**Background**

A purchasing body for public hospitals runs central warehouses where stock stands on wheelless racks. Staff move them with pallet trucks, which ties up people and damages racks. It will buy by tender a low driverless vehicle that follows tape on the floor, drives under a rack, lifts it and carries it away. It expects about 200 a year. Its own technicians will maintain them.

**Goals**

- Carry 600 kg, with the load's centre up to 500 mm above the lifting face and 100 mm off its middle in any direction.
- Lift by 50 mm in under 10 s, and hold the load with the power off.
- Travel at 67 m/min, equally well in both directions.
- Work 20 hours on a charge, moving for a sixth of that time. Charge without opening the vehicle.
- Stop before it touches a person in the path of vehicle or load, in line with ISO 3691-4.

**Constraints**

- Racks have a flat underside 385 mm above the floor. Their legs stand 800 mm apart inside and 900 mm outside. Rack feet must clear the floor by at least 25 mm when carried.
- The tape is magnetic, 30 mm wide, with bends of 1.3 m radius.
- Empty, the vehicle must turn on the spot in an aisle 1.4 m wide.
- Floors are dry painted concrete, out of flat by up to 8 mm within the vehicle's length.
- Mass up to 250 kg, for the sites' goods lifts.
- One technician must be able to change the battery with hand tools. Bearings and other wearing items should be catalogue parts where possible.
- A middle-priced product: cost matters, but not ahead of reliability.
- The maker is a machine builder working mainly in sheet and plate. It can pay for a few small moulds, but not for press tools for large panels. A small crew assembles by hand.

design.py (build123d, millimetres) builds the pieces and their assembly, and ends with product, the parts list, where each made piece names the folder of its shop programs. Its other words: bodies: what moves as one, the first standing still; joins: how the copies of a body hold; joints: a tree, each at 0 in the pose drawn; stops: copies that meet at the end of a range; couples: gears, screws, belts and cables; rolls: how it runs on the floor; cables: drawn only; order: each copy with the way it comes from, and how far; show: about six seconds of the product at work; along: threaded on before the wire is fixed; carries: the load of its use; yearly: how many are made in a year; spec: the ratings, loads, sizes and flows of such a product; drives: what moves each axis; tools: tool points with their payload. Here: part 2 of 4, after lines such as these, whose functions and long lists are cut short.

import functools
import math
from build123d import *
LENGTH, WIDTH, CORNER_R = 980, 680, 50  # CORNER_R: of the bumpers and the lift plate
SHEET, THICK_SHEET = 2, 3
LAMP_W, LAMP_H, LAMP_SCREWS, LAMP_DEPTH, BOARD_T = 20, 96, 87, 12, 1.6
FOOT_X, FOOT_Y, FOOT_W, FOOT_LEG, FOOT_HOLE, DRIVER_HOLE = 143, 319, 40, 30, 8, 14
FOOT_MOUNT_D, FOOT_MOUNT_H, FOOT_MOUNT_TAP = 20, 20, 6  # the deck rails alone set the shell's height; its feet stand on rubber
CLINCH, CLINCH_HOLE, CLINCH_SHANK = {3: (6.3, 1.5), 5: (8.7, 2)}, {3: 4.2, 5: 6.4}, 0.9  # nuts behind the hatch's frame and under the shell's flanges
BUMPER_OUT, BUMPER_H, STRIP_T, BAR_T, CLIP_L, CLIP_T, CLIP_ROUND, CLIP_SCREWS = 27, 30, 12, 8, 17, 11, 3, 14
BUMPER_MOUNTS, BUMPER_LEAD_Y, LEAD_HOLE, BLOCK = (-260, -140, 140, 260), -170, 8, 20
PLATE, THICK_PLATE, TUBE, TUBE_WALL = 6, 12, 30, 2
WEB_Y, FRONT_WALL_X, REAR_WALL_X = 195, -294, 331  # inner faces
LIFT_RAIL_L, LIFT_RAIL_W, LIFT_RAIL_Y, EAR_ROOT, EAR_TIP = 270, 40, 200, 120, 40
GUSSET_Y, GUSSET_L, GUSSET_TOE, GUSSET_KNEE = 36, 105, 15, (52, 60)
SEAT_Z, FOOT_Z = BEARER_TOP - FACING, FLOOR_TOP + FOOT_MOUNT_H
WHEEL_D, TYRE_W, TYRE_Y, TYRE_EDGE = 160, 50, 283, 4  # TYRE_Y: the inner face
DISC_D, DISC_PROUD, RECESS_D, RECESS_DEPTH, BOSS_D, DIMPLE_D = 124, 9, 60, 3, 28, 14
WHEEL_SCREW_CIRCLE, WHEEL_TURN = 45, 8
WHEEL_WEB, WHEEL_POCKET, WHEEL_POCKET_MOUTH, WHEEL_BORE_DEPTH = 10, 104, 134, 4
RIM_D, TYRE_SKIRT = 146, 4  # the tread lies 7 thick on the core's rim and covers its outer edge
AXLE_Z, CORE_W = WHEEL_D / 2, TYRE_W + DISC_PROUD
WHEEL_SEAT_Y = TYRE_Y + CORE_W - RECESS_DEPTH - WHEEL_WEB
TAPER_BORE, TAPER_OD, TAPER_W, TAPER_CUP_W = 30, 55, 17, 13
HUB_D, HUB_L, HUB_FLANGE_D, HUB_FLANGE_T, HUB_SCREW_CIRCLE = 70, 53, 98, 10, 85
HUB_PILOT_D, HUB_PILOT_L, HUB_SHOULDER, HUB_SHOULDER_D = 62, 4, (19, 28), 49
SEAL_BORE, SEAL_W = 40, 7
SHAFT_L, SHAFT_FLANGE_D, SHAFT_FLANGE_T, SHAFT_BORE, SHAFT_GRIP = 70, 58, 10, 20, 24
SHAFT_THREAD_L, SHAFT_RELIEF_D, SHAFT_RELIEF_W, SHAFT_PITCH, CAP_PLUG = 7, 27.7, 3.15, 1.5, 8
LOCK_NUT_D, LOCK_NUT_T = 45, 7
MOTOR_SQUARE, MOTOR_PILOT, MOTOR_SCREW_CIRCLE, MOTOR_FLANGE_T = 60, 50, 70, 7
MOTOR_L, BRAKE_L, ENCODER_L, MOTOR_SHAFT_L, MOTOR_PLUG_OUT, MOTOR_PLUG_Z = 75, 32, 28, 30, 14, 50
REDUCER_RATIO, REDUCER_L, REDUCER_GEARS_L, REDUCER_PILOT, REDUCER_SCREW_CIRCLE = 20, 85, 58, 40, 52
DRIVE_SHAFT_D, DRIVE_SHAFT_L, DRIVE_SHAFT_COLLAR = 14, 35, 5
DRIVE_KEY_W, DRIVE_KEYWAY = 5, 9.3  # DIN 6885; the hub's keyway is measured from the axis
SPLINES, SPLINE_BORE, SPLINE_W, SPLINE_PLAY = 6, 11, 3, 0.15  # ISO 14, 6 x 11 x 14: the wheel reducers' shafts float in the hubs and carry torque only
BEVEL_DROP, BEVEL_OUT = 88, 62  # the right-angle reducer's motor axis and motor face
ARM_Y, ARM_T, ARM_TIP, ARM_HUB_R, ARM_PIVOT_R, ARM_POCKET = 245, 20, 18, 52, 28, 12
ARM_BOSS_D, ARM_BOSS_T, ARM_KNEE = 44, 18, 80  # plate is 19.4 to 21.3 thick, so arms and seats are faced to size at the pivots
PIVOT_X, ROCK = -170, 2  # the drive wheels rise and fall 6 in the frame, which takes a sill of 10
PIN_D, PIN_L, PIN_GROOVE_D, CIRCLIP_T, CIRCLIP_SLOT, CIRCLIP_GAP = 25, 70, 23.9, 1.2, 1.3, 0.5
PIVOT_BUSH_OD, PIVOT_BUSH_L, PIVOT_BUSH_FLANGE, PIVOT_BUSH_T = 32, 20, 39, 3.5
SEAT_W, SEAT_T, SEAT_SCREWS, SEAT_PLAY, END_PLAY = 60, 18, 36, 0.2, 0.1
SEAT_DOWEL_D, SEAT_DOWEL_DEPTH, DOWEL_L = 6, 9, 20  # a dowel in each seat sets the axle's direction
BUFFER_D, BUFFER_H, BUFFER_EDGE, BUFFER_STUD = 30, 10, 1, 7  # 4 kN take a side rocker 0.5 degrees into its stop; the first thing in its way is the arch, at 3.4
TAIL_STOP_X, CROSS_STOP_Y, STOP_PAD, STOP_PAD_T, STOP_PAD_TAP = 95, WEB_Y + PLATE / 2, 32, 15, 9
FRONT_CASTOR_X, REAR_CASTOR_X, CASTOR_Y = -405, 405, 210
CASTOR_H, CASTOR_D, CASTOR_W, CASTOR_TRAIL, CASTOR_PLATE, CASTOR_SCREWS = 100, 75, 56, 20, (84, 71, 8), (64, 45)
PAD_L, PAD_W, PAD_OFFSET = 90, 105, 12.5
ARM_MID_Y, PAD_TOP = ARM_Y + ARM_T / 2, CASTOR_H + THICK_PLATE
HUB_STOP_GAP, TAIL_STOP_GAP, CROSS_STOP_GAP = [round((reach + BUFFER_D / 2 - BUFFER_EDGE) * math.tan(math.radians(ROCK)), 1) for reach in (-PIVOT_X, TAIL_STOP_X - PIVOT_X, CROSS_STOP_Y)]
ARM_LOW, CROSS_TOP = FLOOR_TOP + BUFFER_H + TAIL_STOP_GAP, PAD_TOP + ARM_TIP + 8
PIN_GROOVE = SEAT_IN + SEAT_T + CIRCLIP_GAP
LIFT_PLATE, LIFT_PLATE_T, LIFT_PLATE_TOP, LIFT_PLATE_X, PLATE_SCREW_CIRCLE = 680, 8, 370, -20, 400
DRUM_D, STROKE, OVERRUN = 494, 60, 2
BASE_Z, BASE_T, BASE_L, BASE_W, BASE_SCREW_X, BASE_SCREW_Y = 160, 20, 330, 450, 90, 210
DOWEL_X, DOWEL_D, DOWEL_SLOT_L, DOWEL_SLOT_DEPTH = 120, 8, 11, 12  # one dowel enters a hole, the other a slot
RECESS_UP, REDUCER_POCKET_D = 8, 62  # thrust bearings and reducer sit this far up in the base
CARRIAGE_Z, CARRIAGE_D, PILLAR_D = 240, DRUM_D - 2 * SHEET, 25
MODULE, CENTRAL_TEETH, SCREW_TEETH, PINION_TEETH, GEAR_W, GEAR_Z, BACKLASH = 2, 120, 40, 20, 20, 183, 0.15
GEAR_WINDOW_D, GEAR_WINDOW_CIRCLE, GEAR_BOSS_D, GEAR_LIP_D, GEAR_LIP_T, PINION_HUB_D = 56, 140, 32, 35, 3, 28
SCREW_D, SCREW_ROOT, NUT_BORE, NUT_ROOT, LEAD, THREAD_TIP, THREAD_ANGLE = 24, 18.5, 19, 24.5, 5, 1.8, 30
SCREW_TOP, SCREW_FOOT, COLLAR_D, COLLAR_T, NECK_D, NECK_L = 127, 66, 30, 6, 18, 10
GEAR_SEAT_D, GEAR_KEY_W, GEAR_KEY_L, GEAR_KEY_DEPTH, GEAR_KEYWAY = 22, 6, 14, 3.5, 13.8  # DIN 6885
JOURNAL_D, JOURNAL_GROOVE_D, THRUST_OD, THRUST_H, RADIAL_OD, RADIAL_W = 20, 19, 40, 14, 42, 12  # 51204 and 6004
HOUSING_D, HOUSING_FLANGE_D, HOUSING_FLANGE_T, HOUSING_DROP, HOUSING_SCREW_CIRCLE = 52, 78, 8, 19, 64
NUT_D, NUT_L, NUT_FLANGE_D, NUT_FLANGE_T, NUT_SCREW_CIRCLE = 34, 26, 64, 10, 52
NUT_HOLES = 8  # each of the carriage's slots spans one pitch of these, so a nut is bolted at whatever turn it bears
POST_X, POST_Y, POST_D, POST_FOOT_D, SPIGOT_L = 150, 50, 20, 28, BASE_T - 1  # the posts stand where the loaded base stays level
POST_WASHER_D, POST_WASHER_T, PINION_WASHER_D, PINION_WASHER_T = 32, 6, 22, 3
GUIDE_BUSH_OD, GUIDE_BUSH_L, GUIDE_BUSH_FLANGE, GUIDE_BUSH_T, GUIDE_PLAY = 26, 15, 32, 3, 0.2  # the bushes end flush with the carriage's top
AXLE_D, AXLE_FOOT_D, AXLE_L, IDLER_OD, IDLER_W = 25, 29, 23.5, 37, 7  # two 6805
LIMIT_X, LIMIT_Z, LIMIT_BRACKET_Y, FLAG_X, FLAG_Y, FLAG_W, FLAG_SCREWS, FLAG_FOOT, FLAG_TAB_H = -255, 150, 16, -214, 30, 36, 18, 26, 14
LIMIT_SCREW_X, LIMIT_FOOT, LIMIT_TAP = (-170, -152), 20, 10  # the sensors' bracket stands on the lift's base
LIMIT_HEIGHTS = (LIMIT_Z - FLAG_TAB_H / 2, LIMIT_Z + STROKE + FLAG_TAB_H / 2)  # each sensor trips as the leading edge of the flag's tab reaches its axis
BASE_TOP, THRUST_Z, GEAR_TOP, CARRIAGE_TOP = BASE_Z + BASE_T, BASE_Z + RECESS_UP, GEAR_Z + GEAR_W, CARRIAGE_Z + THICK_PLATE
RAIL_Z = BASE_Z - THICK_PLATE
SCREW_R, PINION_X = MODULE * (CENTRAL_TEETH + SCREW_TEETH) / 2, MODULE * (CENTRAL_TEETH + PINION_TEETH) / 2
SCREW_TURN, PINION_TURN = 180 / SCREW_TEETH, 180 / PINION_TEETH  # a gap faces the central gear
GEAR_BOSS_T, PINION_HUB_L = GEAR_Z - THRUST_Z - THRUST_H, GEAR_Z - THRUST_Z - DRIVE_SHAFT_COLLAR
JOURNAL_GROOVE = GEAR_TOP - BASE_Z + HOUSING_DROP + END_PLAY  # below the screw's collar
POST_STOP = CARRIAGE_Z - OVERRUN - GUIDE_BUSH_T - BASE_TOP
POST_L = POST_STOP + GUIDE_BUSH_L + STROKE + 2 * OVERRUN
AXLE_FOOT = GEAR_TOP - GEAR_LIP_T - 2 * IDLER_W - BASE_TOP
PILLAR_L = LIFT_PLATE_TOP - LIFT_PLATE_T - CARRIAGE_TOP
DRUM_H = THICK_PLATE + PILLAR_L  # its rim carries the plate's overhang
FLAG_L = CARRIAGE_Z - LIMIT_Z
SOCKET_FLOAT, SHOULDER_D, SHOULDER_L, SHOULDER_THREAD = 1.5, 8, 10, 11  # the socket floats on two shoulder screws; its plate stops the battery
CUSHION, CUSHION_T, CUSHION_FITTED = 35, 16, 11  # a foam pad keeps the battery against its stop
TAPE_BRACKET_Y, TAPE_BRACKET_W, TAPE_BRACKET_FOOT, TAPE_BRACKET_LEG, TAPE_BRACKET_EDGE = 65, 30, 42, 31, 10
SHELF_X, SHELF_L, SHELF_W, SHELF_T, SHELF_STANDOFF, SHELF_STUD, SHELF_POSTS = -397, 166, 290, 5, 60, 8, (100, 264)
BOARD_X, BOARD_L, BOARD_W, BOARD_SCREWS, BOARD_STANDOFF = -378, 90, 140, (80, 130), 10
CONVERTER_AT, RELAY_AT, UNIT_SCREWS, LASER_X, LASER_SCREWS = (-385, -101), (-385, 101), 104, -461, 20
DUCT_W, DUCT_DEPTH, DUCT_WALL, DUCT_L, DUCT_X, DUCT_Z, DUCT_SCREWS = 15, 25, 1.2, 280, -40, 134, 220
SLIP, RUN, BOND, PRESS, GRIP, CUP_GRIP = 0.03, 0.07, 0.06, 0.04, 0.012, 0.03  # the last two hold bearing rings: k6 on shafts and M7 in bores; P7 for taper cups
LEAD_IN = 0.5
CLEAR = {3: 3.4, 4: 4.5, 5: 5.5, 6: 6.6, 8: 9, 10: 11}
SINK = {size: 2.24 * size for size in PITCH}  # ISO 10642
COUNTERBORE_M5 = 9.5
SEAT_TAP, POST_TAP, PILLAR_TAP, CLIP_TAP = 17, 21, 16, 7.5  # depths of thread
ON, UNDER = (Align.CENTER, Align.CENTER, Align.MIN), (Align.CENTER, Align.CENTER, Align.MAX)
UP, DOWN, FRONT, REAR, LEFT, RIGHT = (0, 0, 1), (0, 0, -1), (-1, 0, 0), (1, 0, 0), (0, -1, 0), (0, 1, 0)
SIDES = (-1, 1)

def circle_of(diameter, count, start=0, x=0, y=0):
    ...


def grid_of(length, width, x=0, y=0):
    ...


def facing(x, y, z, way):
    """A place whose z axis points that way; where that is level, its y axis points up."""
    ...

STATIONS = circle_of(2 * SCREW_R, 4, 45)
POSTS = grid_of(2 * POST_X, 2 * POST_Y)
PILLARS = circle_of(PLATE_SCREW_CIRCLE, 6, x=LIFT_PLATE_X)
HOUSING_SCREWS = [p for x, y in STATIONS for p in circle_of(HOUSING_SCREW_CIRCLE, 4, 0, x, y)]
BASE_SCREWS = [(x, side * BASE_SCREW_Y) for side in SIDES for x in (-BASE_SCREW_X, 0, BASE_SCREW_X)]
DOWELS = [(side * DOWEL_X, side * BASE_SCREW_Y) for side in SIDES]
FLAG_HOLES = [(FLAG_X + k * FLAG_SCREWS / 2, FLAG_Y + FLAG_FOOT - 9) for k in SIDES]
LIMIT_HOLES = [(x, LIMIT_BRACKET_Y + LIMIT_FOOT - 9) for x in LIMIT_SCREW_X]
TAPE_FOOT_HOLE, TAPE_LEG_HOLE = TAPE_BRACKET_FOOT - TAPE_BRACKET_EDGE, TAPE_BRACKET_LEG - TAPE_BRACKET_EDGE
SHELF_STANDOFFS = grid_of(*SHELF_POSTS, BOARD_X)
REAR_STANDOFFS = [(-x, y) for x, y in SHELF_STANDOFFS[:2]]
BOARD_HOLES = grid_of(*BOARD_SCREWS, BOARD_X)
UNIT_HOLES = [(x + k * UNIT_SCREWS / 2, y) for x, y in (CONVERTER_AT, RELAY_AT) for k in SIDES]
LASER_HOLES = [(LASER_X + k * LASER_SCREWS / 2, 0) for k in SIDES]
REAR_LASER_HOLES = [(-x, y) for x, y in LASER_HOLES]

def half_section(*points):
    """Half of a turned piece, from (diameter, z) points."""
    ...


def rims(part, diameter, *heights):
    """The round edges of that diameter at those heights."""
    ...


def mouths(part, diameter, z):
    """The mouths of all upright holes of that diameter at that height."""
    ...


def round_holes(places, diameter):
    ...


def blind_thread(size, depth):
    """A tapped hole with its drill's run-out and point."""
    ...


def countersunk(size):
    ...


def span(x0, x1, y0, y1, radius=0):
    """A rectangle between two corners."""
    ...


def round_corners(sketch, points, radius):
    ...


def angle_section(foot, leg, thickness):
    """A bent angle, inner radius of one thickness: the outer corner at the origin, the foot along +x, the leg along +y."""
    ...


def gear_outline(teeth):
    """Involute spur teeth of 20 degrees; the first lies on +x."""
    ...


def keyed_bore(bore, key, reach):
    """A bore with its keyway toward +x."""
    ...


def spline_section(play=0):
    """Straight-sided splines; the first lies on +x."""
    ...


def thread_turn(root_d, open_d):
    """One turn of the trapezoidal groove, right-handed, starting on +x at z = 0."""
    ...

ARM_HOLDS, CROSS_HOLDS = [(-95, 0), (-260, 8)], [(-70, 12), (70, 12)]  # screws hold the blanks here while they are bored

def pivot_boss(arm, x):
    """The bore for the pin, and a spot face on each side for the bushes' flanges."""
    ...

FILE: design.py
def make_left_rocker():
    """Origin on the drive axle, x as on the robot, y up, z outward. Its stops meet the flat over the hub and the tail's underside."""
    low, pad, flat_top = ARM_LOW - AXLE_Z, PAD_TOP - AXLE_Z, RAIL_Z - BUFFER_H - HUB_STOP_GAP - AXLE_Z
    tail, heel, toe = TAIL_STOP_X + BUFFER_D / 2, FRONT_CASTOR_X + PAD_L / 2 + 10, FRONT_CASTOR_X - PAD_L / 2 + 20
    shoulders, waist = [(k * (BUFFER_D / 2 + 10), flat_top) for k in SIDES], (-ARM_HUB_R - 25, ARM_PIVOT_R)
    knee, nape, crown = (PIVOT_X - ARM_KNEE, low), (PIVOT_X - ARM_KNEE / 2, ARM_PIVOT_R), (heel + 15, pad + ARM_TIP + 12)
    with BuildPart() as arm:
        with BuildSketch() as flat:
            Circle(ARM_HUB_R)
            Rectangle(3 * ARM_HUB_R, 2 * ARM_HUB_R, align=(Align.CENTER, Align.MIN), mode=Mode.SUBTRACT)
            Polygon((tail, low), (tail, low + ARM_TIP), *shoulders[::-1], waist, nape, crown, (toe, pad + ARM_TIP - 6), (toe, pad), (heel, pad), knee, align=None)
            round_corners(flat, (*shoulders, waist, nape, crown, knee, (-ARM_HUB_R, low), (ARM_HUB_R, low)), 30)
            round_holes([(0, 0)], REDUCER_PILOT)
            round_holes(circle_of(REDUCER_SCREW_CIRCLE, 4, 45), CLEAR[5])
            round_holes(circle_of(HUB_SCREW_CIRCLE, 6), 6)
            round_holes(ARM_HOLDS, CLEAR[6])
        extrude(amount=ARM_T)
        with Locations((0, 0, ARM_T)):
            Cylinder(HUB_PILOT_D / 2, ARM_POCKET, align=UNDER, mode=Mode.SUBTRACT)
        chamfer(mouths(arm, HUB_PILOT_D, ARM_T), LEAD_IN)
        pivot_boss(arm, PIVOT_X)
    return arm.part


def make_right_rocker():
    with BuildPart() as arm:
        add(mirror(make_left_rocker(), about=Plane.XZ, mode=Mode.PRIVATE))
    return arm.part


def make_cross_rocker():
    """Origin on its pivot, x across the robot, y up. Its stops meet the flats over the castors."""
    low, pad, top = ARM_LOW - AXLE_Z, PAD_TOP - AXLE_Z, CROSS_TOP - AXLE_Z
    heel, toe = CASTOR_Y - PAD_L / 2 - 18, CASTOR_Y + PAD_L / 2 - 5
    with BuildPart() as arm:
        with BuildSketch():
            Polygon((0, low), (ARM_KNEE, low), (heel, pad), (toe, pad), (toe, pad + ARM_TIP - 6), (CROSS_STOP_Y + BUFFER_D / 2 + 5, top), (heel - 15, top), (0, ARM_PIVOT_R), align=None)
            mirror(about=Plane.YZ)
            round_holes(CROSS_HOLDS, CLEAR[6])
        extrude(amount=ARM_T)
        pivot_boss(arm, 0)
    return arm.part


def make_castor_pad():
    with BuildPart() as pad:
        with BuildSketch():
            with Locations((0, PAD_OFFSET)):
                RectangleRounded(PAD_L, PAD_W, 8)
            round_holes(grid_of(*CASTOR_SCREWS), CLEAR[8])
        extrude(amount=THICK_PLATE)
    return pad.part


SEAT_H = AXLE_Z - SEAT_Z


def make_pivot_seat():
    """Origin on the pivot, y up; the bush goes in at z = 0."""
    with BuildPart() as seat:
        with BuildSketch():
            Circle(SEAT_W / 2)
            add(span(-SEAT_W / 2, SEAT_W / 2, -SEAT_H, 0))
            Circle(PIVOT_BUSH_OD / 2, mode=Mode.SUBTRACT)
        extrude(amount=-SEAT_T)
        chamfer(rims(seat, PIVOT_BUSH_OD, 0), LEAD_IN)
        with Locations(*[facing(k * SEAT_SCREWS / 2, -SEAT_H, -SEAT_T / 2, LEFT) for k in SIDES]):
            blind_thread(8, SEAT_TAP)
        with Locations(facing(0, -SEAT_H, -SEAT_T / 2, LEFT)):
            CounterSinkHole((SEAT_DOWEL_D + SLIP) / 2, SEAT_DOWEL_D / 2 + LEAD_IN, SEAT_DOWEL_DEPTH, 90)
    return seat.part


def make_pivot_pin():
    journal = PIN_D - RUN
    with BuildPart() as pin:
        revolve(half_section((0, 0), (PIN_D + PRESS, 0), (PIN_D + PRESS, ARM_BOSS_T / 2), (journal, ARM_BOSS_T / 2), (journal, PIN_GROOVE), (PIN_GROOVE_D, PIN_GROOVE),
                             (PIN_GROOVE_D, PIN_GROOVE + CIRCLIP_SLOT), (journal, PIN_GROOVE + CIRCLIP_SLOT), (journal, PIN_L / 2), (0, PIN_L / 2)), Axis.Z)
        chamfer(rims(pin, journal, PIN_L / 2), 0.6)
        mirror(about=Plane.XY)
    return pin.part


# Hubs, and wheels

def make_hub_housing():
    pilot, cup = HUB_PILOT_D - SLIP, TAPER_OD - CUP_GRIP
    with BuildPart() as hub:
        revolve(half_section((cup, -HUB_PILOT_L), (pilot, -HUB_PILOT_L), (pilot, 0), (HUB_FLANGE_D, 0), (HUB_FLANGE_D, HUB_FLANGE_T), (HUB_D, HUB_FLANGE_T), (HUB_D, HUB_L), (cup, HUB_L),
                             (cup, HUB_SHOULDER[1]), (HUB_SHOULDER_D, HUB_SHOULDER[1]), (HUB_SHOULDER_D, HUB_SHOULDER[0]), (cup, HUB_SHOULDER[0])), Axis.Z)
        chamfer(rims(hub, cup, -HUB_PILOT_L, HUB_L) + rims(hub, pilot, -HUB_PILOT_L) + rims(hub, HUB_D, HUB_L) + rims(hub, HUB_FLANGE_D, 0, HUB_FLANGE_T), 0.8)
        with PolarLocations(HUB_SCREW_CIRCLE / 2, 6):
            Hole(CLEAR[6] / 2)
    return hub.part


CONE_SEAT = ARM_Y + ARM_T + HUB_SHOULDER[1] + TAPER_W - WHEEL_SEAT_Y  # the outer bearing's shoulder on the shaft


def make_hub_shaft():
    """Origin on the face that the wheel is screwed to; the reducer's splined shaft enters the inner end."""
    spigot, seat, relief = BOSS_D - SLIP, TAPER_BORE + GRIP, SHAFT_THREAD_L - SHAFT_L
    with BuildPart() as shaft:
        revolve(half_section((SPLINE_BORE, -SHAFT_L), (TAPER_BORE, -SHAFT_L), (TAPER_BORE, relief), (SHAFT_RELIEF_D, relief), (SHAFT_RELIEF_D, relief + SHAFT_RELIEF_W), (seat, relief + SHAFT_RELIEF_W),
                             (seat, CONE_SEAT), (SEAL_BORE, CONE_SEAT), (SEAL_BORE, -SHAFT_FLANGE_T), (SHAFT_FLANGE_D, -SHAFT_FLANGE_T), (SHAFT_FLANGE_D, 0), (spigot, 0), (spigot, WHEEL_WEB),
                             (SHAFT_BORE, WHEEL_WEB), (SHAFT_BORE, SHAFT_GRIP - SHAFT_L), (SPLINE_BORE, SHAFT_GRIP - SHAFT_L)), Axis.Z)
        chamfer(rims(shaft, TAPER_BORE, -SHAFT_L) + rims(shaft, SPLINE_BORE, -SHAFT_L) + rims(shaft, SEAL_BORE, CONE_SEAT), 1)
        chamfer(rims(shaft, spigot, WHEEL_WEB) + rims(shaft, SHAFT_BORE, WHEEL_WEB) + rims(shaft, SHAFT_FLANGE_D, 0, -SHAFT_FLANGE_T), 0.5)
        extrude(Pos(0, 0, -SHAFT_L) * spline_section(), amount=SHAFT_GRIP, dir=UP, mode=Mode.SUBTRACT)
        with PolarLocations(WHEEL_SCREW_CIRCLE / 2, 6):
            Hole(5 / 2, SHAFT_FLANGE_T)
    return shaft.part


def make_hub_cap():
    plug = SHAFT_BORE - BOND
    with BuildPart() as cap:
        revolve(half_section((0, -CAP_PLUG), (plug, -CAP_PLUG), (plug, 0), (BOSS_D - 0.2, 0), (BOSS_D - 0.2, RECESS_DEPTH), (DIMPLE_D, RECESS_DEPTH), (DIMPLE_D, RECESS_DEPTH - 1), (0, RECESS_DEPTH - 1)), Axis.Z)
        chamfer(rims(cap, plug, -CAP_PLUG) + rims(cap, BOSS_D - 0.2, RECESS_DEPTH), 1)
    return cap.part


CORE_BACK, CORE_FACE = TYRE_Y - WHEEL_SEAT_Y, WHEEL_WEB + RECESS_DEPTH
RIM_END = CORE_BACK + TYRE_W - TYRE_SKIRT
JACK_HOLES = circle_of(WHEEL_SCREW_CIRCLE, 2, 90)


def make_wheel_core():
    """Origin on the face that lies on the hub shaft."""
    with BuildPart() as core:
        revolve(half_section((BOSS_D, 0), (WHEEL_POCKET, 0), (WHEEL_POCKET_MOUTH, CORE_BACK), (RIM_D, CORE_BACK), (RIM_D, RIM_END), (DISC_D, RIM_END), (DISC_D, CORE_FACE),
                             (RECESS_D, CORE_FACE), (RECESS_D, WHEEL_WEB), (BOSS_D, WHEEL_WEB)), Axis.Z)
        fillet(rims(core, DISC_D, CORE_FACE) + rims(core, WHEEL_POCKET, 0), 3)
        fillet(rims(core, RIM_D, RIM_END), TYRE_SKIRT / 2)
        chamfer(rims(core, BOSS_D, 0) + rims(core, RECESS_D, CORE_FACE), 0.8)
        with Locations((0, 0, WHEEL_WEB)):
            with PolarLocations(WHEEL_SCREW_CIRCLE / 2, 6):
                CounterBoreHole(CLEAR[5] / 2, COUNTERBORE_M5 / 2, WHEEL_BORE_DEPTH)
            with Locations(*JACK_HOLES):
                Hole(5 / 2)
    return core.part


def make_tyre():
    with BuildPart() as tyre:
        revolve(half_section((RIM_D, CORE_BACK), (WHEEL_D, CORE_BACK), (WHEEL_D, CORE_BACK + TYRE_W), (DISC_D, CORE_BACK + TYRE_W), (DISC_D, RIM_END), (RIM_D, RIM_END)), Axis.Z)
        fillet(rims(tyre, RIM_D, RIM_END), TYRE_SKIRT / 2)
        fillet(rims(tyre, WHEEL_D, CORE_BACK, CORE_BACK + TYRE_W), TYRE_EDGE)
    return tyre.part


# Lift

BASE_WINDOWS, BASE_WINDOW_D = [(-105, 0), (0, -90), (0, 90)], 70
LIFT_REDUCER_SCREWS = circle_of(REDUCER_SCREW_CIRCLE, 4, 45, PINION_X)
REDUCER_SCREW_SINK = 5.5


def make_lift_base():
    with BuildPart() as base:
        with BuildSketch() as flat:
            waist = WEB_Y - 30
            Polygon((0, -BASE_W / 2), (LIFT_RAIL_L / 2, -BASE_W / 2), (LIFT_RAIL_L / 2, -WEB_Y), (BASE_L / 2, -waist), (BASE_L / 2, -90), (BASE_L / 2 + 15, -60),
                    (BASE_L / 2 + 15, 60), (BASE_L / 2, 90), (BASE_L / 2, waist), (LIFT_RAIL_L / 2, WEB_Y), (LIFT_RAIL_L / 2, BASE_W / 2), (0, BASE_W / 2), align=None)
            mirror(about=Plane.YZ)
            fillet(flat.vertices(), 8)
            round_holes(BASE_WINDOWS, BASE_WINDOW_D)
            round_holes(STATIONS, HOUSING_D)
            round_holes([(PINION_X, 0)], REDUCER_PILOT)
            round_holes([(0, 0), *POSTS], POST_D)
            round_holes(HOUSING_SCREWS, 6)
            round_holes(BASE_SCREWS, CLEAR[8])
            round_holes(DOWELS[1:], DOWEL_D + SLIP)
        extrude(amount=BASE_T)
        with Locations((PINION_X, 0)):
            Cylinder(REDUCER_POCKET_D / 2, RECESS_UP, align=ON, mode=Mode.SUBTRACT)
        with BuildSketch():
            with Locations(DOWELS[0]):
                SlotOverall(DOWEL_SLOT_L, DOWEL_D + 2 * SLIP, rotation=90)
        extrude(amount=DOWEL_SLOT_DEPTH, mode=Mode.SUBTRACT)
        with Locations(*[(x, y, BASE_T) for x, y in LIFT_REDUCER_SCREWS]):
            CounterBoreHole(CLEAR[5] / 2, COUNTERBORE_M5 / 2, REDUCER_SCREW_SINK)
        with Locations(*[(x, y, BASE_T) for x, y in LIMIT_HOLES]):
            blind_thread(5, LIMIT_TAP)
        chamfer(mouths(base, POST_D, BASE_T) + mouths(base, HOUSING_D, 0) + mouths(base, REDUCER_POCKET_D, 0) + mouths(base, DOWEL_D + SLIP, 0), LEAD_IN)
    return base.part


def make_screw_housing():
    """Origin on the flange's top."""
    spigot, bore, seat = HOUSING_D - SLIP, RADIAL_OD - GRIP, RADIAL_W - HOUSING_DROP
    with BuildPart() as housing:
        revolve(half_section((JOURNAL_D + 4, RECESS_UP), (THRUST_OD + 0.5, RECESS_UP), (THRUST_OD + 0.5, SPIGOT_L), (spigot, SPIGOT_L), (spigot, 0), (HOUSING_FLANGE_D, 0), (HOUSING_FLANGE_D, -HOUSING_FLANGE_T), (HOUSING_D, -HOUSING_FLANGE_T),
                             (HOUSING_D, -HOUSING_DROP), (bore, -HOUSING_DROP), (bore, seat), (RADIAL_OD - 6, seat), (RADIAL_OD - 6, seat + 2), (JOURNAL_D + 4, seat + 2)), Axis.Z)
        chamfer(rims(housing, spigot, SPIGOT_L) + rims(housing, THRUST_OD + 0.5, SPIGOT_L) + rims(housing, bore, -HOUSING_DROP) + rims(housing, HOUSING_D, -HOUSING_DROP) + rims(housing, HOUSING_FLANGE_D, 0, -HOUSING_FLANGE_T), 0.6)
        with PolarLocations(HOUSING_SCREW_CIRCLE / 2, 4):
            Hole(CLEAR[6] / 2)
    return housing.part


def lift_screw_blank():
    """The screw before its thread and keyway; origin under the collar."""
    journal, seat, step, neck = JOURNAL_D + GRIP, GEAR_SEAT_D - SLIP, -GEAR_W - GEAR_BOSS_T / 2, COLLAR_T + NECK_L
    with BuildPart() as blank:
        revolve(half_section((0, -SCREW_FOOT), (journal, -SCREW_FOOT), (journal, -JOURNAL_GROOVE - CIRCLIP_SLOT), (JOURNAL_GROOVE_D, -JOURNAL_GROOVE - CIRCLIP_SLOT), (JOURNAL_GROOVE_D, -JOURNAL_GROOVE),
                             (journal, -JOURNAL_GROOVE), (journal, step), (seat, step), (seat, 0), (COLLAR_D, 0), (COLLAR_D, COLLAR_T), (NECK_D, COLLAR_T), (NECK_D, neck), (SCREW_D, neck), (SCREW_D, SCREW_TOP), (0, SCREW_TOP)), Axis.Z)
        chamfer(rims(blank, journal, -SCREW_FOOT) + rims(blank, COLLAR_D, 0, COLLAR_T), 0.6)
        chamfer(rims(blank, seat, step), 0.4)
        chamfer(rims(blank, SCREW_D, SCREW_TOP), 3)
    return blank.part


GEAR_KEY_Z, GEAR_KEY_FLOOR = -GEAR_W / 2, GEAR_SEAT_D / 2 - GEAR_KEY_DEPTH


def make_lift_screw():
    groove = thread_turn(SCREW_ROOT, SCREW_D + 0.4)
    with BuildPart() as screw:
        add(lift_screw_blank())
        with BuildSketch(facing(GEAR_KEY_FLOOR, 0, GEAR_KEY_Z, REAR)):
            SlotOverall(GEAR_KEY_L, GEAR_KEY_W, rotation=90)
        extrude(amount=GEAR_KEY_W, mode=Mode.SUBTRACT)
        for z in range(2 * LEAD, SCREW_TOP + LEAD, LEAD):
            add(Pos(0, 0, z) * groove, mode=Mode.SUBTRACT, clean=False)
    return screw.part


def lift_nut_blank():
    with BuildPart() as blank:
        revolve(half_section((NUT_BORE, -NUT_FLANGE_T), (NUT_FLANGE_D, -NUT_FLANGE_T), (NUT_FLANGE_D, 0), (NUT_D, 0), (NUT_D, NUT_L), (NUT_BORE, NUT_L)), Axis.Z)
        chamfer(rims(blank, NUT_D, NUT_L) + rims(blank, NUT_FLANGE_D, 0, -NUT_FLANGE_T), 0.8)
        chamfer(rims(blank, NUT_BORE, NUT_L, -NUT_FLANGE_T), 3)
    return blank.part


NUT_PHASE = (GEAR_TOP - CARRIAGE_Z + LEAD / 2 - LEAD * SCREW_TURN / 360) % LEAD  # where the nut's groove crosses +x


def make_lift_nut():
    groove = thread_turn(NUT_ROOT, NUT_BORE - 0.4)
    with BuildPart() as nut:
        add(lift_nut_blank())
        with PolarLocations(NUT_SCREW_CIRCLE / 2, NUT_HOLES):
            Hole(6 / 2)
        for z in range(-NUT_FLANGE_T - 2 * LEAD, NUT_L, LEAD):
            add(Pos(0, 0, z + NUT_PHASE) * groove, mode=Mode.SUBTRACT, clean=False)
    return nut.part

def make_screw_gear():
    with BuildPart() as gear:
        extrude(gear_outline(SCREW_TEETH), amount=GEAR_W)
        Cylinder(GEAR_BOSS_D / 2, GEAR_BOSS_T, align=UNDER)
        Hole(GEAR_SEAT_D / 2)
        chamfer(rims(gear, GEAR_SEAT_D, GEAR_W), 0.6)
        extrude(keyed_bore(GEAR_SEAT_D, GEAR_KEY_W, GEAR_KEYWAY), amount=GEAR_W, both=True, mode=Mode.SUBTRACT)
    return gear.part


def make_central_gear():
    with BuildPart() as gear:
        extrude(gear_outline(CENTRAL_TEETH), amount=GEAR_W)
        Hole(GEAR_LIP_D / 2)
        Cylinder((IDLER_OD - GRIP) / 2, GEAR_W - GEAR_LIP_T, align=ON, mode=Mode.SUBTRACT)
        chamfer(rims(gear, IDLER_OD - GRIP, 0), 0.6)
        with PolarLocations(GEAR_WINDOW_CIRCLE / 2, 6, 30):
            Hole(GEAR_WINDOW_D / 2)
    return gear.part


PINION_W = GEAR_W + 1


def make_pinion():
    with BuildPart() as gear:
        extrude(gear_outline(PINION_TEETH), amount=PINION_W)
        Cylinder(PINION_HUB_D / 2, PINION_HUB_L, align=UNDER)
        Hole(DRIVE_SHAFT_D / 2)
        chamfer(rims(gear, DRIVE_SHAFT_D, -PINION_HUB_L) + rims(gear, PINION_HUB_D, -PINION_HUB_L), 0.5)
        extrude(keyed_bore(DRIVE_SHAFT_D, DRIVE_KEY_W, DRIVE_KEYWAY), amount=PINION_W, both=True, mode=Mode.SUBTRACT)
    return gear.part


AXLE_GROOVE = AXLE_FOOT + 2 * IDLER_W + END_PLAY


def make_gear_axle():
    spigot = POST_D - SLIP
    with BuildPart() as axle:
        revolve(half_section((0, -SPIGOT_L), (spigot, -SPIGOT_L), (spigot, 0), (AXLE_FOOT_D, 0), (AXLE_FOOT_D, AXLE_FOOT), (AXLE_D, AXLE_FOOT), (AXLE_D, AXLE_GROOVE), (PIN_GROOVE_D, AXLE_GROOVE),
                             (PIN_GROOVE_D, AXLE_GROOVE + CIRCLIP_SLOT), (AXLE_D, AXLE_GROOVE + CIRCLIP_SLOT), (AXLE_D, AXLE_L), (0, AXLE_L)), Axis.Z)
        chamfer(rims(axle, spigot, -SPIGOT_L) + rims(axle, AXLE_D, AXLE_L), 0.6)
        with Locations(facing(0, 0, -SPIGOT_L, DOWN)):
            blind_thread(10, POST_TAP)
    return axle.part


def make_guide_post():
    """Its shoulder is the carriage's lower stop, the washer on its top the upper one."""
    spigot, guide = POST_D - SLIP, POST_D - GUIDE_PLAY
    with BuildPart() as post:
        revolve(half_section((0, -SPIGOT_L), (spigot, -SPIGOT_L), (spigot, 0), (POST_FOOT_D, 0), (POST_FOOT_D, POST_STOP), (guide, POST_STOP), (guide, POST_L), (0, POST_L)), Axis.Z)
        chamfer(rims(post, spigot, -SPIGOT_L) + rims(post, guide, POST_L) + rims(post, POST_FOOT_D, POST_STOP), 0.8)
        with Locations(facing(0, 0, -SPIGOT_L, DOWN), facing(0, 0, POST_L, UP)):
            blind_thread(10, POST_TAP)
    return post.part


def make_post_washer():
    with BuildPart() as washer:
        Cylinder(POST_WASHER_D / 2, POST_WASHER_T, align=ON)
        Hole(CLEAR[10] / 2)
    return washer.part


def make_pinion_washer():
    with BuildPart() as washer:
        Cylinder(PINION_WASHER_D / 2, PINION_WASHER_T, align=ON)
        Hole(CLEAR[5] / 2)
    return washer.part


CARRIAGE_WINDOWS, CARRIAGE_WINDOW_D = [(x, k * y) for x, y in ((190, 90), (-190, 90), (0, 203)) for k in SIDES], 50


NUT_SLOT_TURNS, NUT_SLOT_SWEEP = range(45, 360, 90), 360 / NUT_HOLES


def nut_slots():
    """Four curved slots about a nut's axis."""
    with BuildSketch() as slots:
        for turn in NUT_SLOT_TURNS:
            SlotArc(Edge.make_circle(NUT_SCREW_CIRCLE / 2, start_angle=turn - NUT_SLOT_SWEEP / 2, end_angle=turn + NUT_SLOT_SWEEP / 2), CLEAR[6])
    return slots.sketch


def make_carriage():
    with BuildPart() as carriage:
        with BuildSketch():
            Circle(CARRIAGE_D / 2)
            Circle(SCREW_R - 50, mode=Mode.SUBTRACT)
            round_holes(CARRIAGE_WINDOWS, CARRIAGE_WINDOW_D)
            round_holes(STATIONS, NUT_D + 1.5)
            round_holes(POSTS, GUIDE_BUSH_OD)
            with Locations(*STATIONS):
                add(nut_slots(), mode=Mode.SUBTRACT)
            round_holes(PILLARS, CLEAR[8])
            round_holes([(x, y) for x, y in BASE_SCREWS if x], DRIVER_HOLE)  # the base's middle screws lie under windows
            round_holes(FLAG_HOLES, 5)
        extrude(amount=THICK_PLATE)
        chamfer(mouths(carriage, GUIDE_BUSH_OD, 0), LEAD_IN)
    return carriage.part


def make_pillar():
    with BuildPart() as pillar:
        Cylinder(PILLAR_D / 2, PILLAR_L, align=ON)
        chamfer(pillar.edges().filter_by(GeomType.CIRCLE), 0.8)
        with Locations(facing(0, 0, 0, DOWN)):
            blind_thread(8, PILLAR_TAP)
        with Locations((0, 0, PILLAR_L)):
            blind_thread(6, PILLAR_TAP)
    return pillar.part


def make_drum():
    with BuildPart() as drum:
        with BuildSketch():
            Circle(DRUM_D / 2)
            Circle(DRUM_D / 2 - SHEET, mode=Mode.SUBTRACT)
        extrude(amount=DRUM_H)
    return drum.part


def make_lift_plate():
    with BuildPart() as plate:
        with BuildSketch():
            RectangleRounded(LIFT_PLATE, LIFT_PLATE, CORNER_R)
        extrude(amount=LIFT_PLATE_T)
        with Locations((0, 0, LIFT_PLATE_T)):
            with PolarLocations(PLATE_SCREW_CIRCLE / 2, 6):
                countersunk(6)
    return plate.part


LIMIT_ROOT, LIMIT_ARM_H, LIMIT_HEAD_W, LIMIT_SLOT = (LIMIT_SCREW_X[0] - 8, LIMIT_SCREW_X[1] + 8), 35, 28, (18, 12.5)


def limit_arm():
    """What stands out from the bracket's angle: x as on the robot, y up from the lift's base."""
    with BuildSketch() as arm:
        add(span(LIMIT_X, LIMIT_ROOT[0], 3 * SHEET, LIMIT_ARM_H))
        add(span(LIMIT_X - LIMIT_HEAD_W / 2, LIMIT_X + LIMIT_HEAD_W / 2, LIMIT_HEIGHTS[0] - BASE_TOP - 16, LIMIT_HEIGHTS[1] - BASE_TOP + 16, 4))
        with Locations(*[(LIMIT_X, z - BASE_TOP) for z in LIMIT_HEIGHTS]):
            SlotOverall(*LIMIT_SLOT, rotation=90, mode=Mode.SUBTRACT)
    return arm.sketch


def make_limit_bracket():
    """The foot along +x, the leg along +y, the robot's front toward -z; the slots let the two sensors be set."""
    with BuildPart() as bracket:
        extrude(Pos(0, 0, LIMIT_ROOT[0]) * angle_section(LIMIT_FOOT, LIMIT_ARM_H, SHEET), amount=LIMIT_ROOT[1] - LIMIT_ROOT[0], dir=UP)
        extrude(Plane.ZY * limit_arm(), amount=SHEET, dir=REAR)
        with Locations(*[facing(y - LIMIT_BRACKET_Y + SHEET, 0, x, LEFT) for x, y in LIMIT_HOLES]):
            Hole(CLEAR[5] / 2, SHEET)
    return bracket.part


FLAG_TAB = FLAG_X - LIMIT_X + 7


def make_limit_flag():
    """Hangs under the carriage: the foot along +x, the stem along +y, the tab toward +z."""
    with BuildPart() as flag:
        extrude(angle_section(FLAG_FOOT, FLAG_L + FLAG_TAB_H / 2, SHEET), amount=FLAG_W / 2, both=True)
        with Locations((SHEET / 2, FLAG_L, 0)):
            Box(SHEET, FLAG_TAB_H, FLAG_TAB, align=ON)
        with Locations(*[facing(y - FLAG_Y, 0, x - FLAG_X, LEFT) for x, y in FLAG_HOLES]):
            Hole(CLEAR[5] / 2, SHEET)
    return flag.part


# Electrics that the maker makes

def make_tape_bracket():
    with BuildPart() as bracket:
        extrude(angle_section(TAPE_BRACKET_FOOT, TAPE_BRACKET_LEG, THICK_SHEET), amount=TAPE_BRACKET_W / 2, both=True)
        with Locations(facing(TAPE_FOOT_HOLE, 0, 0, LEFT), facing(0, TAPE_LEG_HOLE, 0, FRONT)):
            Hole(CLEAR[5] / 2, THICK_SHEET)
    return bracket.part


def on_shelf(places):
    return [(x - SHELF_X, y) for x, y in places]


def make_electronics_tray():
    with BuildPart() as tray:
        with BuildSketch():
            RectangleRounded(SHELF_L, SHELF_W, 10)
            round_holes(on_shelf(SHELF_STANDOFFS), CLEAR[6])
            round_holes(on_shelf(LASER_HOLES), CLEAR[5])
            round_holes(on_shelf(UNIT_HOLES), 4)
            round_holes(on_shelf(BOARD_HOLES), 3)
        extrude(amount=SHELF_T)
    return tray.part


def make_laser_shelf():
    """Carries the rear laser, behind the cross rocker's seat; x and y as on the robot."""
    (x, y), neck = REAR_STANDOFFS[1], -LASER_X - LASER_L / 2
    with BuildPart() as shelf:
        with BuildSketch() as flat:
            add(span(x - 9, -LASER_X + 2, -y - 10, y + 10))
            add(span(0, neck, -GUSSET_Y, GUSSET_Y), mode=Mode.SUBTRACT)
            add(span(neck, neck + LASER_L, -SEAT_W / 2, SEAT_W / 2))
            fillet(flat.vertices(), 4)
            round_holes(REAR_STANDOFFS, CLEAR[6])
            round_holes(REAR_LASER_HOLES, CLEAR[5])
        extrude(amount=SHELF_T)
    return shelf.part


def make_controller_board():
    with BuildPart() as board:
        with BuildSketch():
            RectangleRounded(BOARD_L, BOARD_W, 3)
            round_holes(grid_of(*BOARD_SCREWS), 3.2)
        extrude(amount=BOARD_T)
    return board.part


def make_lamp_board():
    with BuildPart() as board:
        with BuildSketch():
            RectangleRounded(LAMP_W, LAMP_H, 3)
            round_holes([(0, k * LAMP_SCREWS / 2) for k in SIDES], 3.2)
        extrude(amount=BOARD_T)
    return board.part


# Bought units: drives

def motor_section():
    with BuildSketch() as section:
        Rectangle(MOTOR_SQUARE, MOTOR_SQUARE)
        Rectangle(MOTOR_SQUARE - 1, MOTOR_SQUARE - 1, rotation=45, mode=Mode.INTERSECT)
    return section.sketch


def shaft_key(shaft_end):
    """The underside of the key that a 14 mm shaft comes with, on its +x side."""
    with BuildSketch(facing(4, 0, shaft_end - 12, REAR)) as key:
        SlotOverall(20, DRIVE_KEY_W - 0.03, rotation=90)
    return key.sketch


def make_motor_stator():
    with BuildPart() as stator:
        with BuildSketch():
            RectangleRounded(MOTOR_SQUARE, MOTOR_SQUARE, 3)
            round_holes(circle_of(MOTOR_SCREW_CIRCLE, 4, 45), CLEAR[5])
        extrude(amount=-MOTOR_FLANGE_T)
        extrude(motor_section(), amount=-MOTOR_L)
        Cylinder(MOTOR_PILOT / 2 - 0.02, 3, align=ON)
        with Locations((-MOTOR_SQUARE / 2, 0, -MOTOR_PLUG_Z)):
            Box(2 * MOTOR_PLUG_OUT, 20, 24)
        Hole(DRIVE_SHAFT_D / 2 + 0.05)
        with Locations((0, 0, -MOTOR_L / 2)):
            Cylinder(17, MOTOR_L - 20, mode=Mode.SUBTRACT)
    return stator.part


def make_motor_rotor(tail):
    with BuildPart() as rotor:
        revolve(half_section((0, MOTOR_SHAFT_L), (DRIVE_SHAFT_D, MOTOR_SHAFT_L), (DRIVE_SHAFT_D, -10.1), (33, -10.1), (33, 10.1 - MOTOR_L), (DRIVE_SHAFT_D, 10.1 - MOTOR_L), (DRIVE_SHAFT_D, -MOTOR_L),
                             (10, -MOTOR_L), (10, -MOTOR_L - tail - 10), (0, -MOTOR_L - tail - 10)), Axis.Z)
        chamfer(rims(rotor, DRIVE_SHAFT_D, MOTOR_SHAFT_L), 0.5)
        extrude(shaft_key(MOTOR_SHAFT_L), amount=DRIVE_KEY_W, dir=REAR)
    return rotor.part


def make_motor_brake():
    with BuildPart() as brake:
        extrude(motor_section(), amount=-BRAKE_L)
        Hole(7.1)
    return brake.part


def make_motor_encoder():
    with BuildPart() as encoder:
        extrude(motor_section(), amount=-ENCODER_L)
        chamfer(encoder.edges().group_by(Axis.Z)[0], 2)
        with Locations((-MOTOR_SQUARE / 2, 0, -ENCODER_L / 2)):
            Box(2 * MOTOR_PLUG_OUT, 16, 16)
        Hole(7.1, 11)
    return encoder.part


REDUCER_TAP = 12
INLINE_INPUT = Location((0, 0, -REDUCER_L))
ANGLED_INPUT = Plane((0, -BEVEL_OUT, -BEVEL_DROP), x_dir=(1, 0, 0), z_dir=RIGHT).location


def make_reducer_case(motor_face):
    """Origin on the output face; the motor sits in line or round a bevel stage."""
    with BuildPart() as case:
        Cylinder(MOTOR_SQUARE / 2, REDUCER_GEARS_L, align=UNDER)
        Cylinder(REDUCER_PILOT / 2 - 0.02, 3, align=ON)
        if motor_face is ANGLED_INPUT:
            with Locations((0, 0, -BEVEL_DROP)):
                Box(MOTOR_SQUARE, MOTOR_SQUARE + 4, MOTOR_SQUARE)
        with BuildSketch(motor_face):
            RectangleRounded(MOTOR_SQUARE, MOTOR_SQUARE, 3)
        extrude(amount=REDUCER_L - REDUCER_GEARS_L + 3 * (motor_face is ANGLED_INPUT))
        with Locations((0, 0, 3)):
            Hole(8.55, 20)
        with Locations((0, 0, -15)):
            Cylinder(22, 27, align=UNDER, mode=Mode.SUBTRACT)
            Cylinder(6.55, BEVEL_DROP - 8, align=UNDER, mode=Mode.SUBTRACT)
        with PolarLocations(REDUCER_SCREW_CIRCLE / 2, 4, 45):
            Cylinder(5 / 2, REDUCER_TAP, align=UNDER, mode=Mode.SUBTRACT)
        with Locations(motor_face):
            Cylinder(MOTOR_PILOT / 2, 4, align=ON, mode=Mode.SUBTRACT)
            Cylinder(10, 34, align=ON, mode=Mode.SUBTRACT)
            with Locations((0, 0, 4.9)):
                Cylinder(13, 29.1, align=ON, mode=Mode.SUBTRACT)
            Cylinder(6.55, 56, align=ON, mode=Mode.SUBTRACT)
            with PolarLocations(MOTOR_SCREW_CIRCLE / 2, 4, 45):
                Cylinder(5 / 2, REDUCER_TAP, align=ON, mode=Mode.SUBTRACT)
    return case.part


def make_reducer_output(stem):
    """Planet carrier and shaft: keyed where a stem reaches down to the bevel stage, splined for a wheel."""
    shaft = DRIVE_SHAFT_D - 0.02
    with BuildPart() as output:
        revolve(half_section((0, DRIVE_SHAFT_L), (shaft, DRIVE_SHAFT_L), (shaft, DRIVE_SHAFT_COLLAR), (17, DRIVE_SHAFT_COLLAR), (17, -15.1), (43, -15.1), (43, -41.9), (0, -41.9)), Axis.Z)
        chamfer(rims(output, shaft, DRIVE_SHAFT_L), 0.5)
        if stem:
            Cylinder(6.5, stem, align=UNDER)
            extrude(shaft_key(DRIVE_SHAFT_L), amount=DRIVE_KEY_W, dir=REAR)
        else:
            with BuildSketch(Plane.XY.offset(DRIVE_SHAFT_L)):
                Circle(DRIVE_SHAFT_D)
                add(spline_section(SPLINE_PLAY), mode=Mode.SUBTRACT)
            extrude(amount=-SHAFT_GRIP, mode=Mode.SUBTRACT)
        with Locations((0, 0, DRIVE_SHAFT_L)):
            Hole(5 / 2, REDUCER_TAP)
    return output.part


def make_reducer_input(reach):
    """Keyed hub and sun pinion; origin on the motor's face."""
    with BuildPart() as hub:
        revolve(half_section((DRIVE_SHAFT_D, 5), (25, 5), (25, 33.9), (13, 33.9), (13, reach), (0, reach), (0, MOTOR_SHAFT_L + 1), (DRIVE_SHAFT_D, MOTOR_SHAFT_L + 1)), Axis.Z)
        extrude(keyed_bore(DRIVE_SHAFT_D, DRIVE_KEY_W, DRIVE_KEYWAY), amount=MOTOR_SHAFT_L, dir=UP, mode=Mode.SUBTRACT)
    return hub.part


def make_castor_plate():
    with BuildPart() as plate:
        with BuildSketch():
            RectangleRounded(*CASTOR_PLATE[:2], 8)
            round_holes(grid_of(*CASTOR_SCREWS), 8)
        extrude(amount=-CASTOR_PLATE[2])
        Cylinder(29, 14, align=UNDER)  # upper ball race
        Cylinder(8, 23, align=UNDER)  # king pin
        with Locations((0, 0, -20.1)):
            Cylinder(12, 2.9, align=UNDER)
    return plate.part


CASTOR_AXLE = (CASTOR_TRAIL, 0, CASTOR_D / 2 - CASTOR_H)


def make_castor_fork():
    with BuildPart() as fork:
        with BuildSketch(Plane.XZ):
            Polygon((-26, -20), (28, -20), (CASTOR_TRAIL + 14, CASTOR_AXLE[2]), (CASTOR_TRAIL - 12, CASTOR_AXLE[2] - 7), align=None)
            with Locations((CASTOR_TRAIL, CASTOR_AXLE[2])):
                Circle(14)
                Circle(6.05, mode=Mode.SUBTRACT)
        extrude(amount=6, both=True)
        with Locations((0, 0, -14.05)):
            Cylinder(30, 9.5, align=UNDER)  # lower ball race
            Cylinder(8.05, 10, align=UNDER, mode=Mode.SUBTRACT)
        with Locations((0, 0, -20)):
            Cylinder(12.5, 3.6, align=UNDER, mode=Mode.SUBTRACT)
    return fork.part


def make_castor_wheels():
    with BuildPart() as wheels:
        revolve(half_section((0, 0), (12, 0), (12, 6.1), (24, 6.1), (24, 7), (CASTOR_D, 7), (CASTOR_D, CASTOR_W / 2), (56, CASTOR_W / 2), (54, CASTOR_W / 2 - 3), (20, CASTOR_W / 2 - 3), (20, CASTOR_W / 2), (0, CASTOR_W / 2)), Axis.Z)
        fillet(rims(wheels, CASTOR_D, 7, CASTOR_W / 2), 3)
        mirror(about=Plane.XY)
    return wheels.part


def make_rubber_stop():
    with BuildPart() as stop:
        Cylinder(BUFFER_D / 2, BUFFER_H, align=ON)
        fillet(rims(stop, BUFFER_D, BUFFER_H), BUFFER_EDGE)
        Cylinder(8 / 2, BUFFER_STUD, align=UNDER)
    return stop.part


def make_foot_mount():
    with BuildPart() as mount:
        Cylinder(FOOT_MOUNT_D / 2, FOOT_MOUNT_H, align=ON)
        Cylinder(6 / 2, BUFFER_STUD, align=UNDER)
        with Locations((0, 0, FOOT_MOUNT_H)):
            Hole(6 / 2, FOOT_MOUNT_TAP)
    return mount.part


# Bought units: bearings and small parts

TAPER_ROLLERS, TAPER_ANGLE, TAPER_LEAN, TAPER_APEX, TAPER_REACH = 19, 16, 14.07, -76.8, 87.4


def make_taper_cup():
    slope = math.tan(math.radians(TAPER_ANGLE))
    with BuildPart() as cup:
        Cylinder(TAPER_OD / 2, TAPER_CUP_W, align=ON)
        fillet(rims(cup, TAPER_OD, 0), 1)
        Cone(0.04 - TAPER_APEX * slope, 0.04 + (TAPER_CUP_W - TAPER_APEX) * slope, TAPER_CUP_W, align=ON, mode=Mode.SUBTRACT)
    return cup.part


def make_taper_cone():
    half = math.radians(TAPER_ANGLE - TAPER_LEAN)
    low, high, roller = 2.2, 13.8, 11.5
    small, large = [2 * (z - TAPER_APEX) * math.tan(math.radians(TAPER_LEAN) - half) + 0.1 for z in (low, high)]
    with BuildPart() as cone:
        revolve(half_section((TAPER_BORE, 0), (small + 1.4, 0), (small + 1.4, low), (small, low), (large, high), (large + 4, high), (large + 4, TAPER_W), (TAPER_BORE, TAPER_W)), Axis.Z)
        fillet(rims(cone, TAPER_BORE, TAPER_W), 1)
        with Locations(*[Rot(0, 0, 360 * k / TAPER_ROLLERS) * Pos(0, 0, TAPER_APEX) * Rot(0, TAPER_LEAN, 0) * Pos(0, 0, TAPER_REACH) for k in range(TAPER_ROLLERS)]):
            Cone((TAPER_REACH - roller / 2) * math.tan(half), (TAPER_REACH + roller / 2) * math.tan(half), roller)
    return cone.part


def make_ring(outer, bore, height, seat=0):
    """A washer, a spacer, or a bearing ring with rounded edges on the diameter of its seat."""
    with BuildPart() as ring:
        Cylinder(outer / 2, height, align=ON)
        Hole(bore / 2)
        if seat:
            fillet(rims(ring, seat, 0, height), 0.6)
    return ring.part


THRUST_BALL, THRUST_BALLS, THRUST_TRACK = 7.938, 10, (JOURNAL_D + THRUST_OD) / 4  # balls of 5/16 inch


def make_thrust_washer(outer, bore):
    with BuildPart() as washer:
        add(make_ring(outer, bore, (THRUST_H - 0.55 * THRUST_BALL) / 2))
        fillet(rims(washer, outer, 0) + rims(washer, bore, 0), 0.6)
        with Locations((0, 0, THRUST_H / 2 + 0.02 * THRUST_BALL - 0.02)):
            Torus(THRUST_TRACK, 0.52 * THRUST_BALL, mode=Mode.SUBTRACT)
    return washer.part


def make_thrust_balls():
    with BuildPart() as balls:
        Cylinder(THRUST_TRACK + 0.58 * THRUST_BALL, 0.35 * THRUST_BALL)
        Hole(THRUST_TRACK - 0.58 * THRUST_BALL)
        with PolarLocations(THRUST_TRACK, THRUST_BALLS):
            Sphere(THRUST_BALL / 2)
    return balls.part


def make_shaft_seal():
    with BuildPart() as seal:
        revolve(half_section((TAPER_OD, 0), (TAPER_OD, SEAL_W), (TAPER_OD - 3, SEAL_W), (TAPER_OD - 3, 2), (SEAL_BORE + 5, 2), (SEAL_BORE + 5, 6), (SEAL_BORE + 2, 6), (SEAL_BORE, 5), (SEAL_BORE, 4.5), (SEAL_BORE + 2, 0)), Axis.Z)
    return seal.part


def make_bearing_nut():
    with BuildPart() as nut:
        revolve(half_section((TAPER_BORE, 0), (38, 0), (LOCK_NUT_D, 2), (LOCK_NUT_D, LOCK_NUT_T), (TAPER_BORE, LOCK_NUT_T)), Axis.Z)
        with PolarLocations(LOCK_NUT_D / 2, 4):
            Box(4, 5, 2 * LOCK_NUT_T, mode=Mode.SUBTRACT)
    return nut.part


def make_flanged_bush(bore, outer, length, flange, thickness):
    with BuildPart() as bush:
        revolve(half_section((bore, thickness - length), (outer, thickness - length), (outer, 0), (flange, 0), (flange, thickness), (bore, thickness)), Axis.Z)
        chamfer(rims(bush, outer, thickness - length) + rims(bush, bore, thickness - length, thickness), 0.6)
    return bush.part


def make_circlip(groove, band, lug):
    with BuildPart() as clip:
        with BuildSketch():
            with Locations((0, 0.2 * band)):
                Circle(groove / 2 + 0.8 * band)
            add(span(-6, 6, -groove, -0.3 * groove))
            Circle(groove / 2 + lug, mode=Mode.INTERSECT)
            Circle(groove / 2, mode=Mode.SUBTRACT)
            add(span(-2, 2, -groove, 0), mode=Mode.SUBTRACT)
            round_holes([(k * 4, 2.7 - groove / 2 - lug) for k in SIDES], 2)
        extrude(amount=CIRCLIP_T)
    return clip.part


def make_gear_key():
    with BuildPart() as key:
        with BuildSketch():
            SlotOverall(GEAR_KEY_L, GEAR_KEY_W)
        extrude(amount=GEAR_KEY_W)
        chamfer(key.faces().filter_by(Axis.Z).edges(), 0.3)
    return key.part


def make_dowel(diameter):
    with BuildPart() as dowel:
        Cylinder(diameter / 2, DOWEL_L, align=ON)
        chamfer(dowel.edges().filter_by(GeomType.CIRCLE), 0.1 * diameter)
    return dowel.part


def make_grommet():
    """Its plug sits in the bumper rail; its tail covers the lead through the shell's slot."""
    with BuildPart() as grommet:
        revolve(half_section((4, BAR_T - 1), (LEAD_HOLE + 0.6, BAR_T - 1), (LEAD_HOLE + 0.6, 0), (12, 0), (12, -2), (8, -2), (6, -12), (4, -12)), Axis.Z)
        chamfer(rims(grommet, LEAD_HOLE + 0.6, BAR_T - 1), 0.8)
    return grommet.part


def make_clinch_nut(size):
    across, high = CLINCH[size]
    with BuildPart() as nut:
        Cylinder(across / 2, high, align=ON)
        Cylinder(CLINCH_HOLE[size] / 2, CLINCH_SHANK, align=UNDER)
        Hole(size / 2)
    return nut.part


FLANGE_BOLT_L, THUMB_SCREW_L = 20, 12


def make_flange_bolt():
    """DIN 6921, M6."""
    with BuildPart() as bolt:
        revolve(half_section((0, -FLANGE_BOLT_L), (4.6, -FLANGE_BOLT_L), (6, 1 - FLANGE_BOLT_L), (6, 0), (14.2, 0), (14.2, 1.1), (10, 2), (0, 2)), Axis.Z)
        with BuildSketch():
            RegularPolygon(10 / 2, 6, major_radius=False)
        extrude(amount=6.6)
    return bolt.part


def make_thumb_screw():
    """DIN 464, M6; the knurl is left off"""
    with BuildPart() as screw:
        revolve(half_section((0, -THUMB_SCREW_L), (6, -THUMB_SCREW_L), (6, 0), (12, 0), (12, 10), (24, 10), (24, 15), (0, 15)), Axis.Z)
        chamfer(rims(screw, 6, -THUMB_SCREW_L) + rims(screw, 24, 10, 15), 0.6)
    return screw.part


def make_shoulder_screw():
    """Origin at the shoulder's end."""
    top = SHOULDER_L + 5.5
    with BuildPart() as screw:
        revolve(half_section((0, -SHOULDER_THREAD), (6, -SHOULDER_THREAD), (6, -2.6), (4.6, -2.6), (4.6, 0), (SHOULDER_D, 0), (SHOULDER_D, SHOULDER_L), (13, SHOULDER_L), (13, top), (0, top)), Axis.Z)
        chamfer(rims(screw, 6, -SHOULDER_THREAD) + rims(screw, 13, top), 0.5)
        with BuildSketch(Plane.XY.offset(top)):
            RegularPolygon(4 / 2, 6, major_radius=False)
        extrude(amount=-3.3, mode=Mode.SUBTRACT)
    return screw.part


def make_battery_cushion():
    with BuildPart() as cushion:
        Box(CUSHION, CUSHION, CUSHION_T, align=ON)
    return cushion.part


def make_cable_duct():
    """Its back lies on z = 0; the lips of its fingers keep the cables in."""
    with BuildPart() as duct:
        Box(DUCT_L, DUCT_W, DUCT_DEPTH, align=ON)
        with Locations((0, 0, DUCT_WALL)):
            Box(DUCT_L, DUCT_W - 2 * DUCT_WALL, DUCT_DEPTH - 2 * DUCT_WALL, align=ON, mode=Mode.SUBTRACT)
            Box(DUCT_L, DUCT_W * 2 / 3, DUCT_DEPTH, align=ON, mode=Mode.SUBTRACT)
        with Locations((0, 0, DUCT_DEPTH / 4)), GridLocations(DUCT_DEPTH, 0, DUCT_L // DUCT_DEPTH, 1):
            Box(6, DUCT_W, DUCT_DEPTH, align=ON, mode=Mode.SUBTRACT)
        with GridLocations(DUCT_SCREWS, 0, 2, 1):
            Hole(CLEAR[5] / 2)
    return duct.part


def make_hex_nut(size, flats, height):
    with BuildPart() as nut:
        with BuildSketch():
            RegularPolygon(flats / 2, 6, major_radius=False, rotation=30)
            Circle(size / 2, mode=Mode.SUBTRACT)
        extrude(amount=-height)
    return nut.part


def make_standoff(size, flats, height, stud):
    with BuildPart() as standoff:
        with BuildSketch():
            RegularPolygon(flats / 2, 6, major_radius=False, rotation=30)
        extrude(amount=height)
        Cylinder(size / 2, stud, align=UNDER)
        with Locations((0, 0, height)):
            Hole(size / 2, 2 * size)
    return standoff.part


HEADS = {"ISO4762": {5: (8.5, 5, 4), 6: (10, 6, 5), 8: (13, 8, 6)},  # across, high, key
         "ISO7380": {4: (7.6, 2.2, 2.5), 5: (9.5, 2.75, 3), 6: (10.5, 3.3, 4), 8: (14, 4.4, 5), 10: (17.5, 5.5, 6)},
         "ISO10642": {3: (SINK[3], 0, 2), 5: (SINK[5], 0, 3), 6: (SINK[6], 0, 4)},
         "ISO7045": {3: (5.6, 2.4, 2)}, "TAPPING": {2.9: (5.6, 2.4, 2)}}


@functools.cache
def make_screw(standard, size, length):
    across, high, key = HEADS[standard][size]
    if standard == "ISO10642":
        head = [(size, (size - across) / 2), (across, 0)]
    elif standard == "ISO7380":
        head = [(size, 0), (across, 0), (across, 0.15 * high), (0.9 * across, 0.4 * high), (0.42 * across, high)]
    else:
        head = [(size, 0), (across, 0), (across, 0.9 * high), (0.9 * across, high)]
    with BuildPart() as screw:
        revolve(half_section((0, -length), (0.8 * size, -length), (size, 0.1 * size - length), *head, (0, high)), Axis.Z)
        with BuildSketch(Plane.XY.offset(high)):
            RegularPolygon(key / 2, 6, major_radius=False)
        extrude(amount=-0.55 * (high or 0.7 * size), mode=Mode.SUBTRACT)
    return screw.part


# Bought units: electrics. Panel units have their origin on the shell's outer face

BARREL_L, RADIO_BARREL_L, RANGE_SENSOR_L, LIMIT_SENSOR_L = 36, 17, 34, 40


def make_panel_unit(across, high, edge, pocket=0, pocket_depth=0, barrel=BARREL_L):
    """A one-piece unit for a 22 mm hole."""
    with BuildPart() as unit:
        Cylinder(across / 2, high, align=ON)
        fillet(rims(unit, across, high), edge)
        Cylinder(22 / 2, barrel, align=UNDER)
        if pocket:
            with Locations((0, 0, high)):
                Hole(pocket / 2, pocket_depth)
        with Locations(*[facing(x, y, -barrel, DOWN) for x, y in grid_of(10, 10)]):
            Hole(2, 4)  # terminals
    return unit.part


def make_button_cap(across, low, high):
    with BuildPart() as cap:
        revolve(half_section((0, 2), (22, 2), (22, low), (across, low), (across, high), (0, high)), Axis.Z)
        fillet(rims(cap, across, high), 4)
    return cap.part


def make_selector_handle():
    with BuildPart() as handle:
        revolve(half_section((0, 2), (25, 2), (25, 10), (0, 10)), Axis.Z)
        with BuildSketch(Plane.XY.offset(10)):
            RectangleRounded(8, 25, 3)
        extrude(amount=15, taper=3)
        fillet(handle.edges().group_by(Axis.Z)[-1], 0.8)
    return handle.part


def make_range_sensor():
    with BuildPart() as sensor:
        Cylinder(9, 1.5, align=ON)
        chamfer(rims(sensor, 18, 1.5), 0.6)
        Cylinder(14 / 2, RANGE_SENSOR_L, align=UNDER)
        with BuildSketch(Plane.XY.offset(1.5)):  # sender and receiver, either side of a web
            Circle(5.5)
            Rectangle(1.6, 12, mode=Mode.SUBTRACT)
        extrude(amount=-1, mode=Mode.SUBTRACT)
    return sensor.part


def make_limit_sensor():
    with BuildPart() as sensor:
        Cylinder(12 / 2, LIMIT_SENSOR_L, align=UNDER)
        chamfer(rims(sensor, 12, 0), 0.5)
    return sensor.part


def make_cased_unit(length, width, height, screws, hole, plugs=()):
    """A case with two mounting ears along y, and plug strips (x, across, along, high) on its top."""
    with BuildPart() as unit:
        with BuildSketch():
            RectangleRounded(length, width, 2)
        extrude(amount=height)
        chamfer(unit.edges().group_by(Axis.Z)[-1], 1)
        with BuildSketch():
            RectangleRounded(min(length, 30), screws + 10, 3)
            round_holes([(0, k * screws / 2) for k in SIDES], hole)
        extrude(amount=3)
        for x, across, along, high in plugs:
            with Locations((x, 0, height)):
                Box(across, along, high, align=ON)
    return unit.part
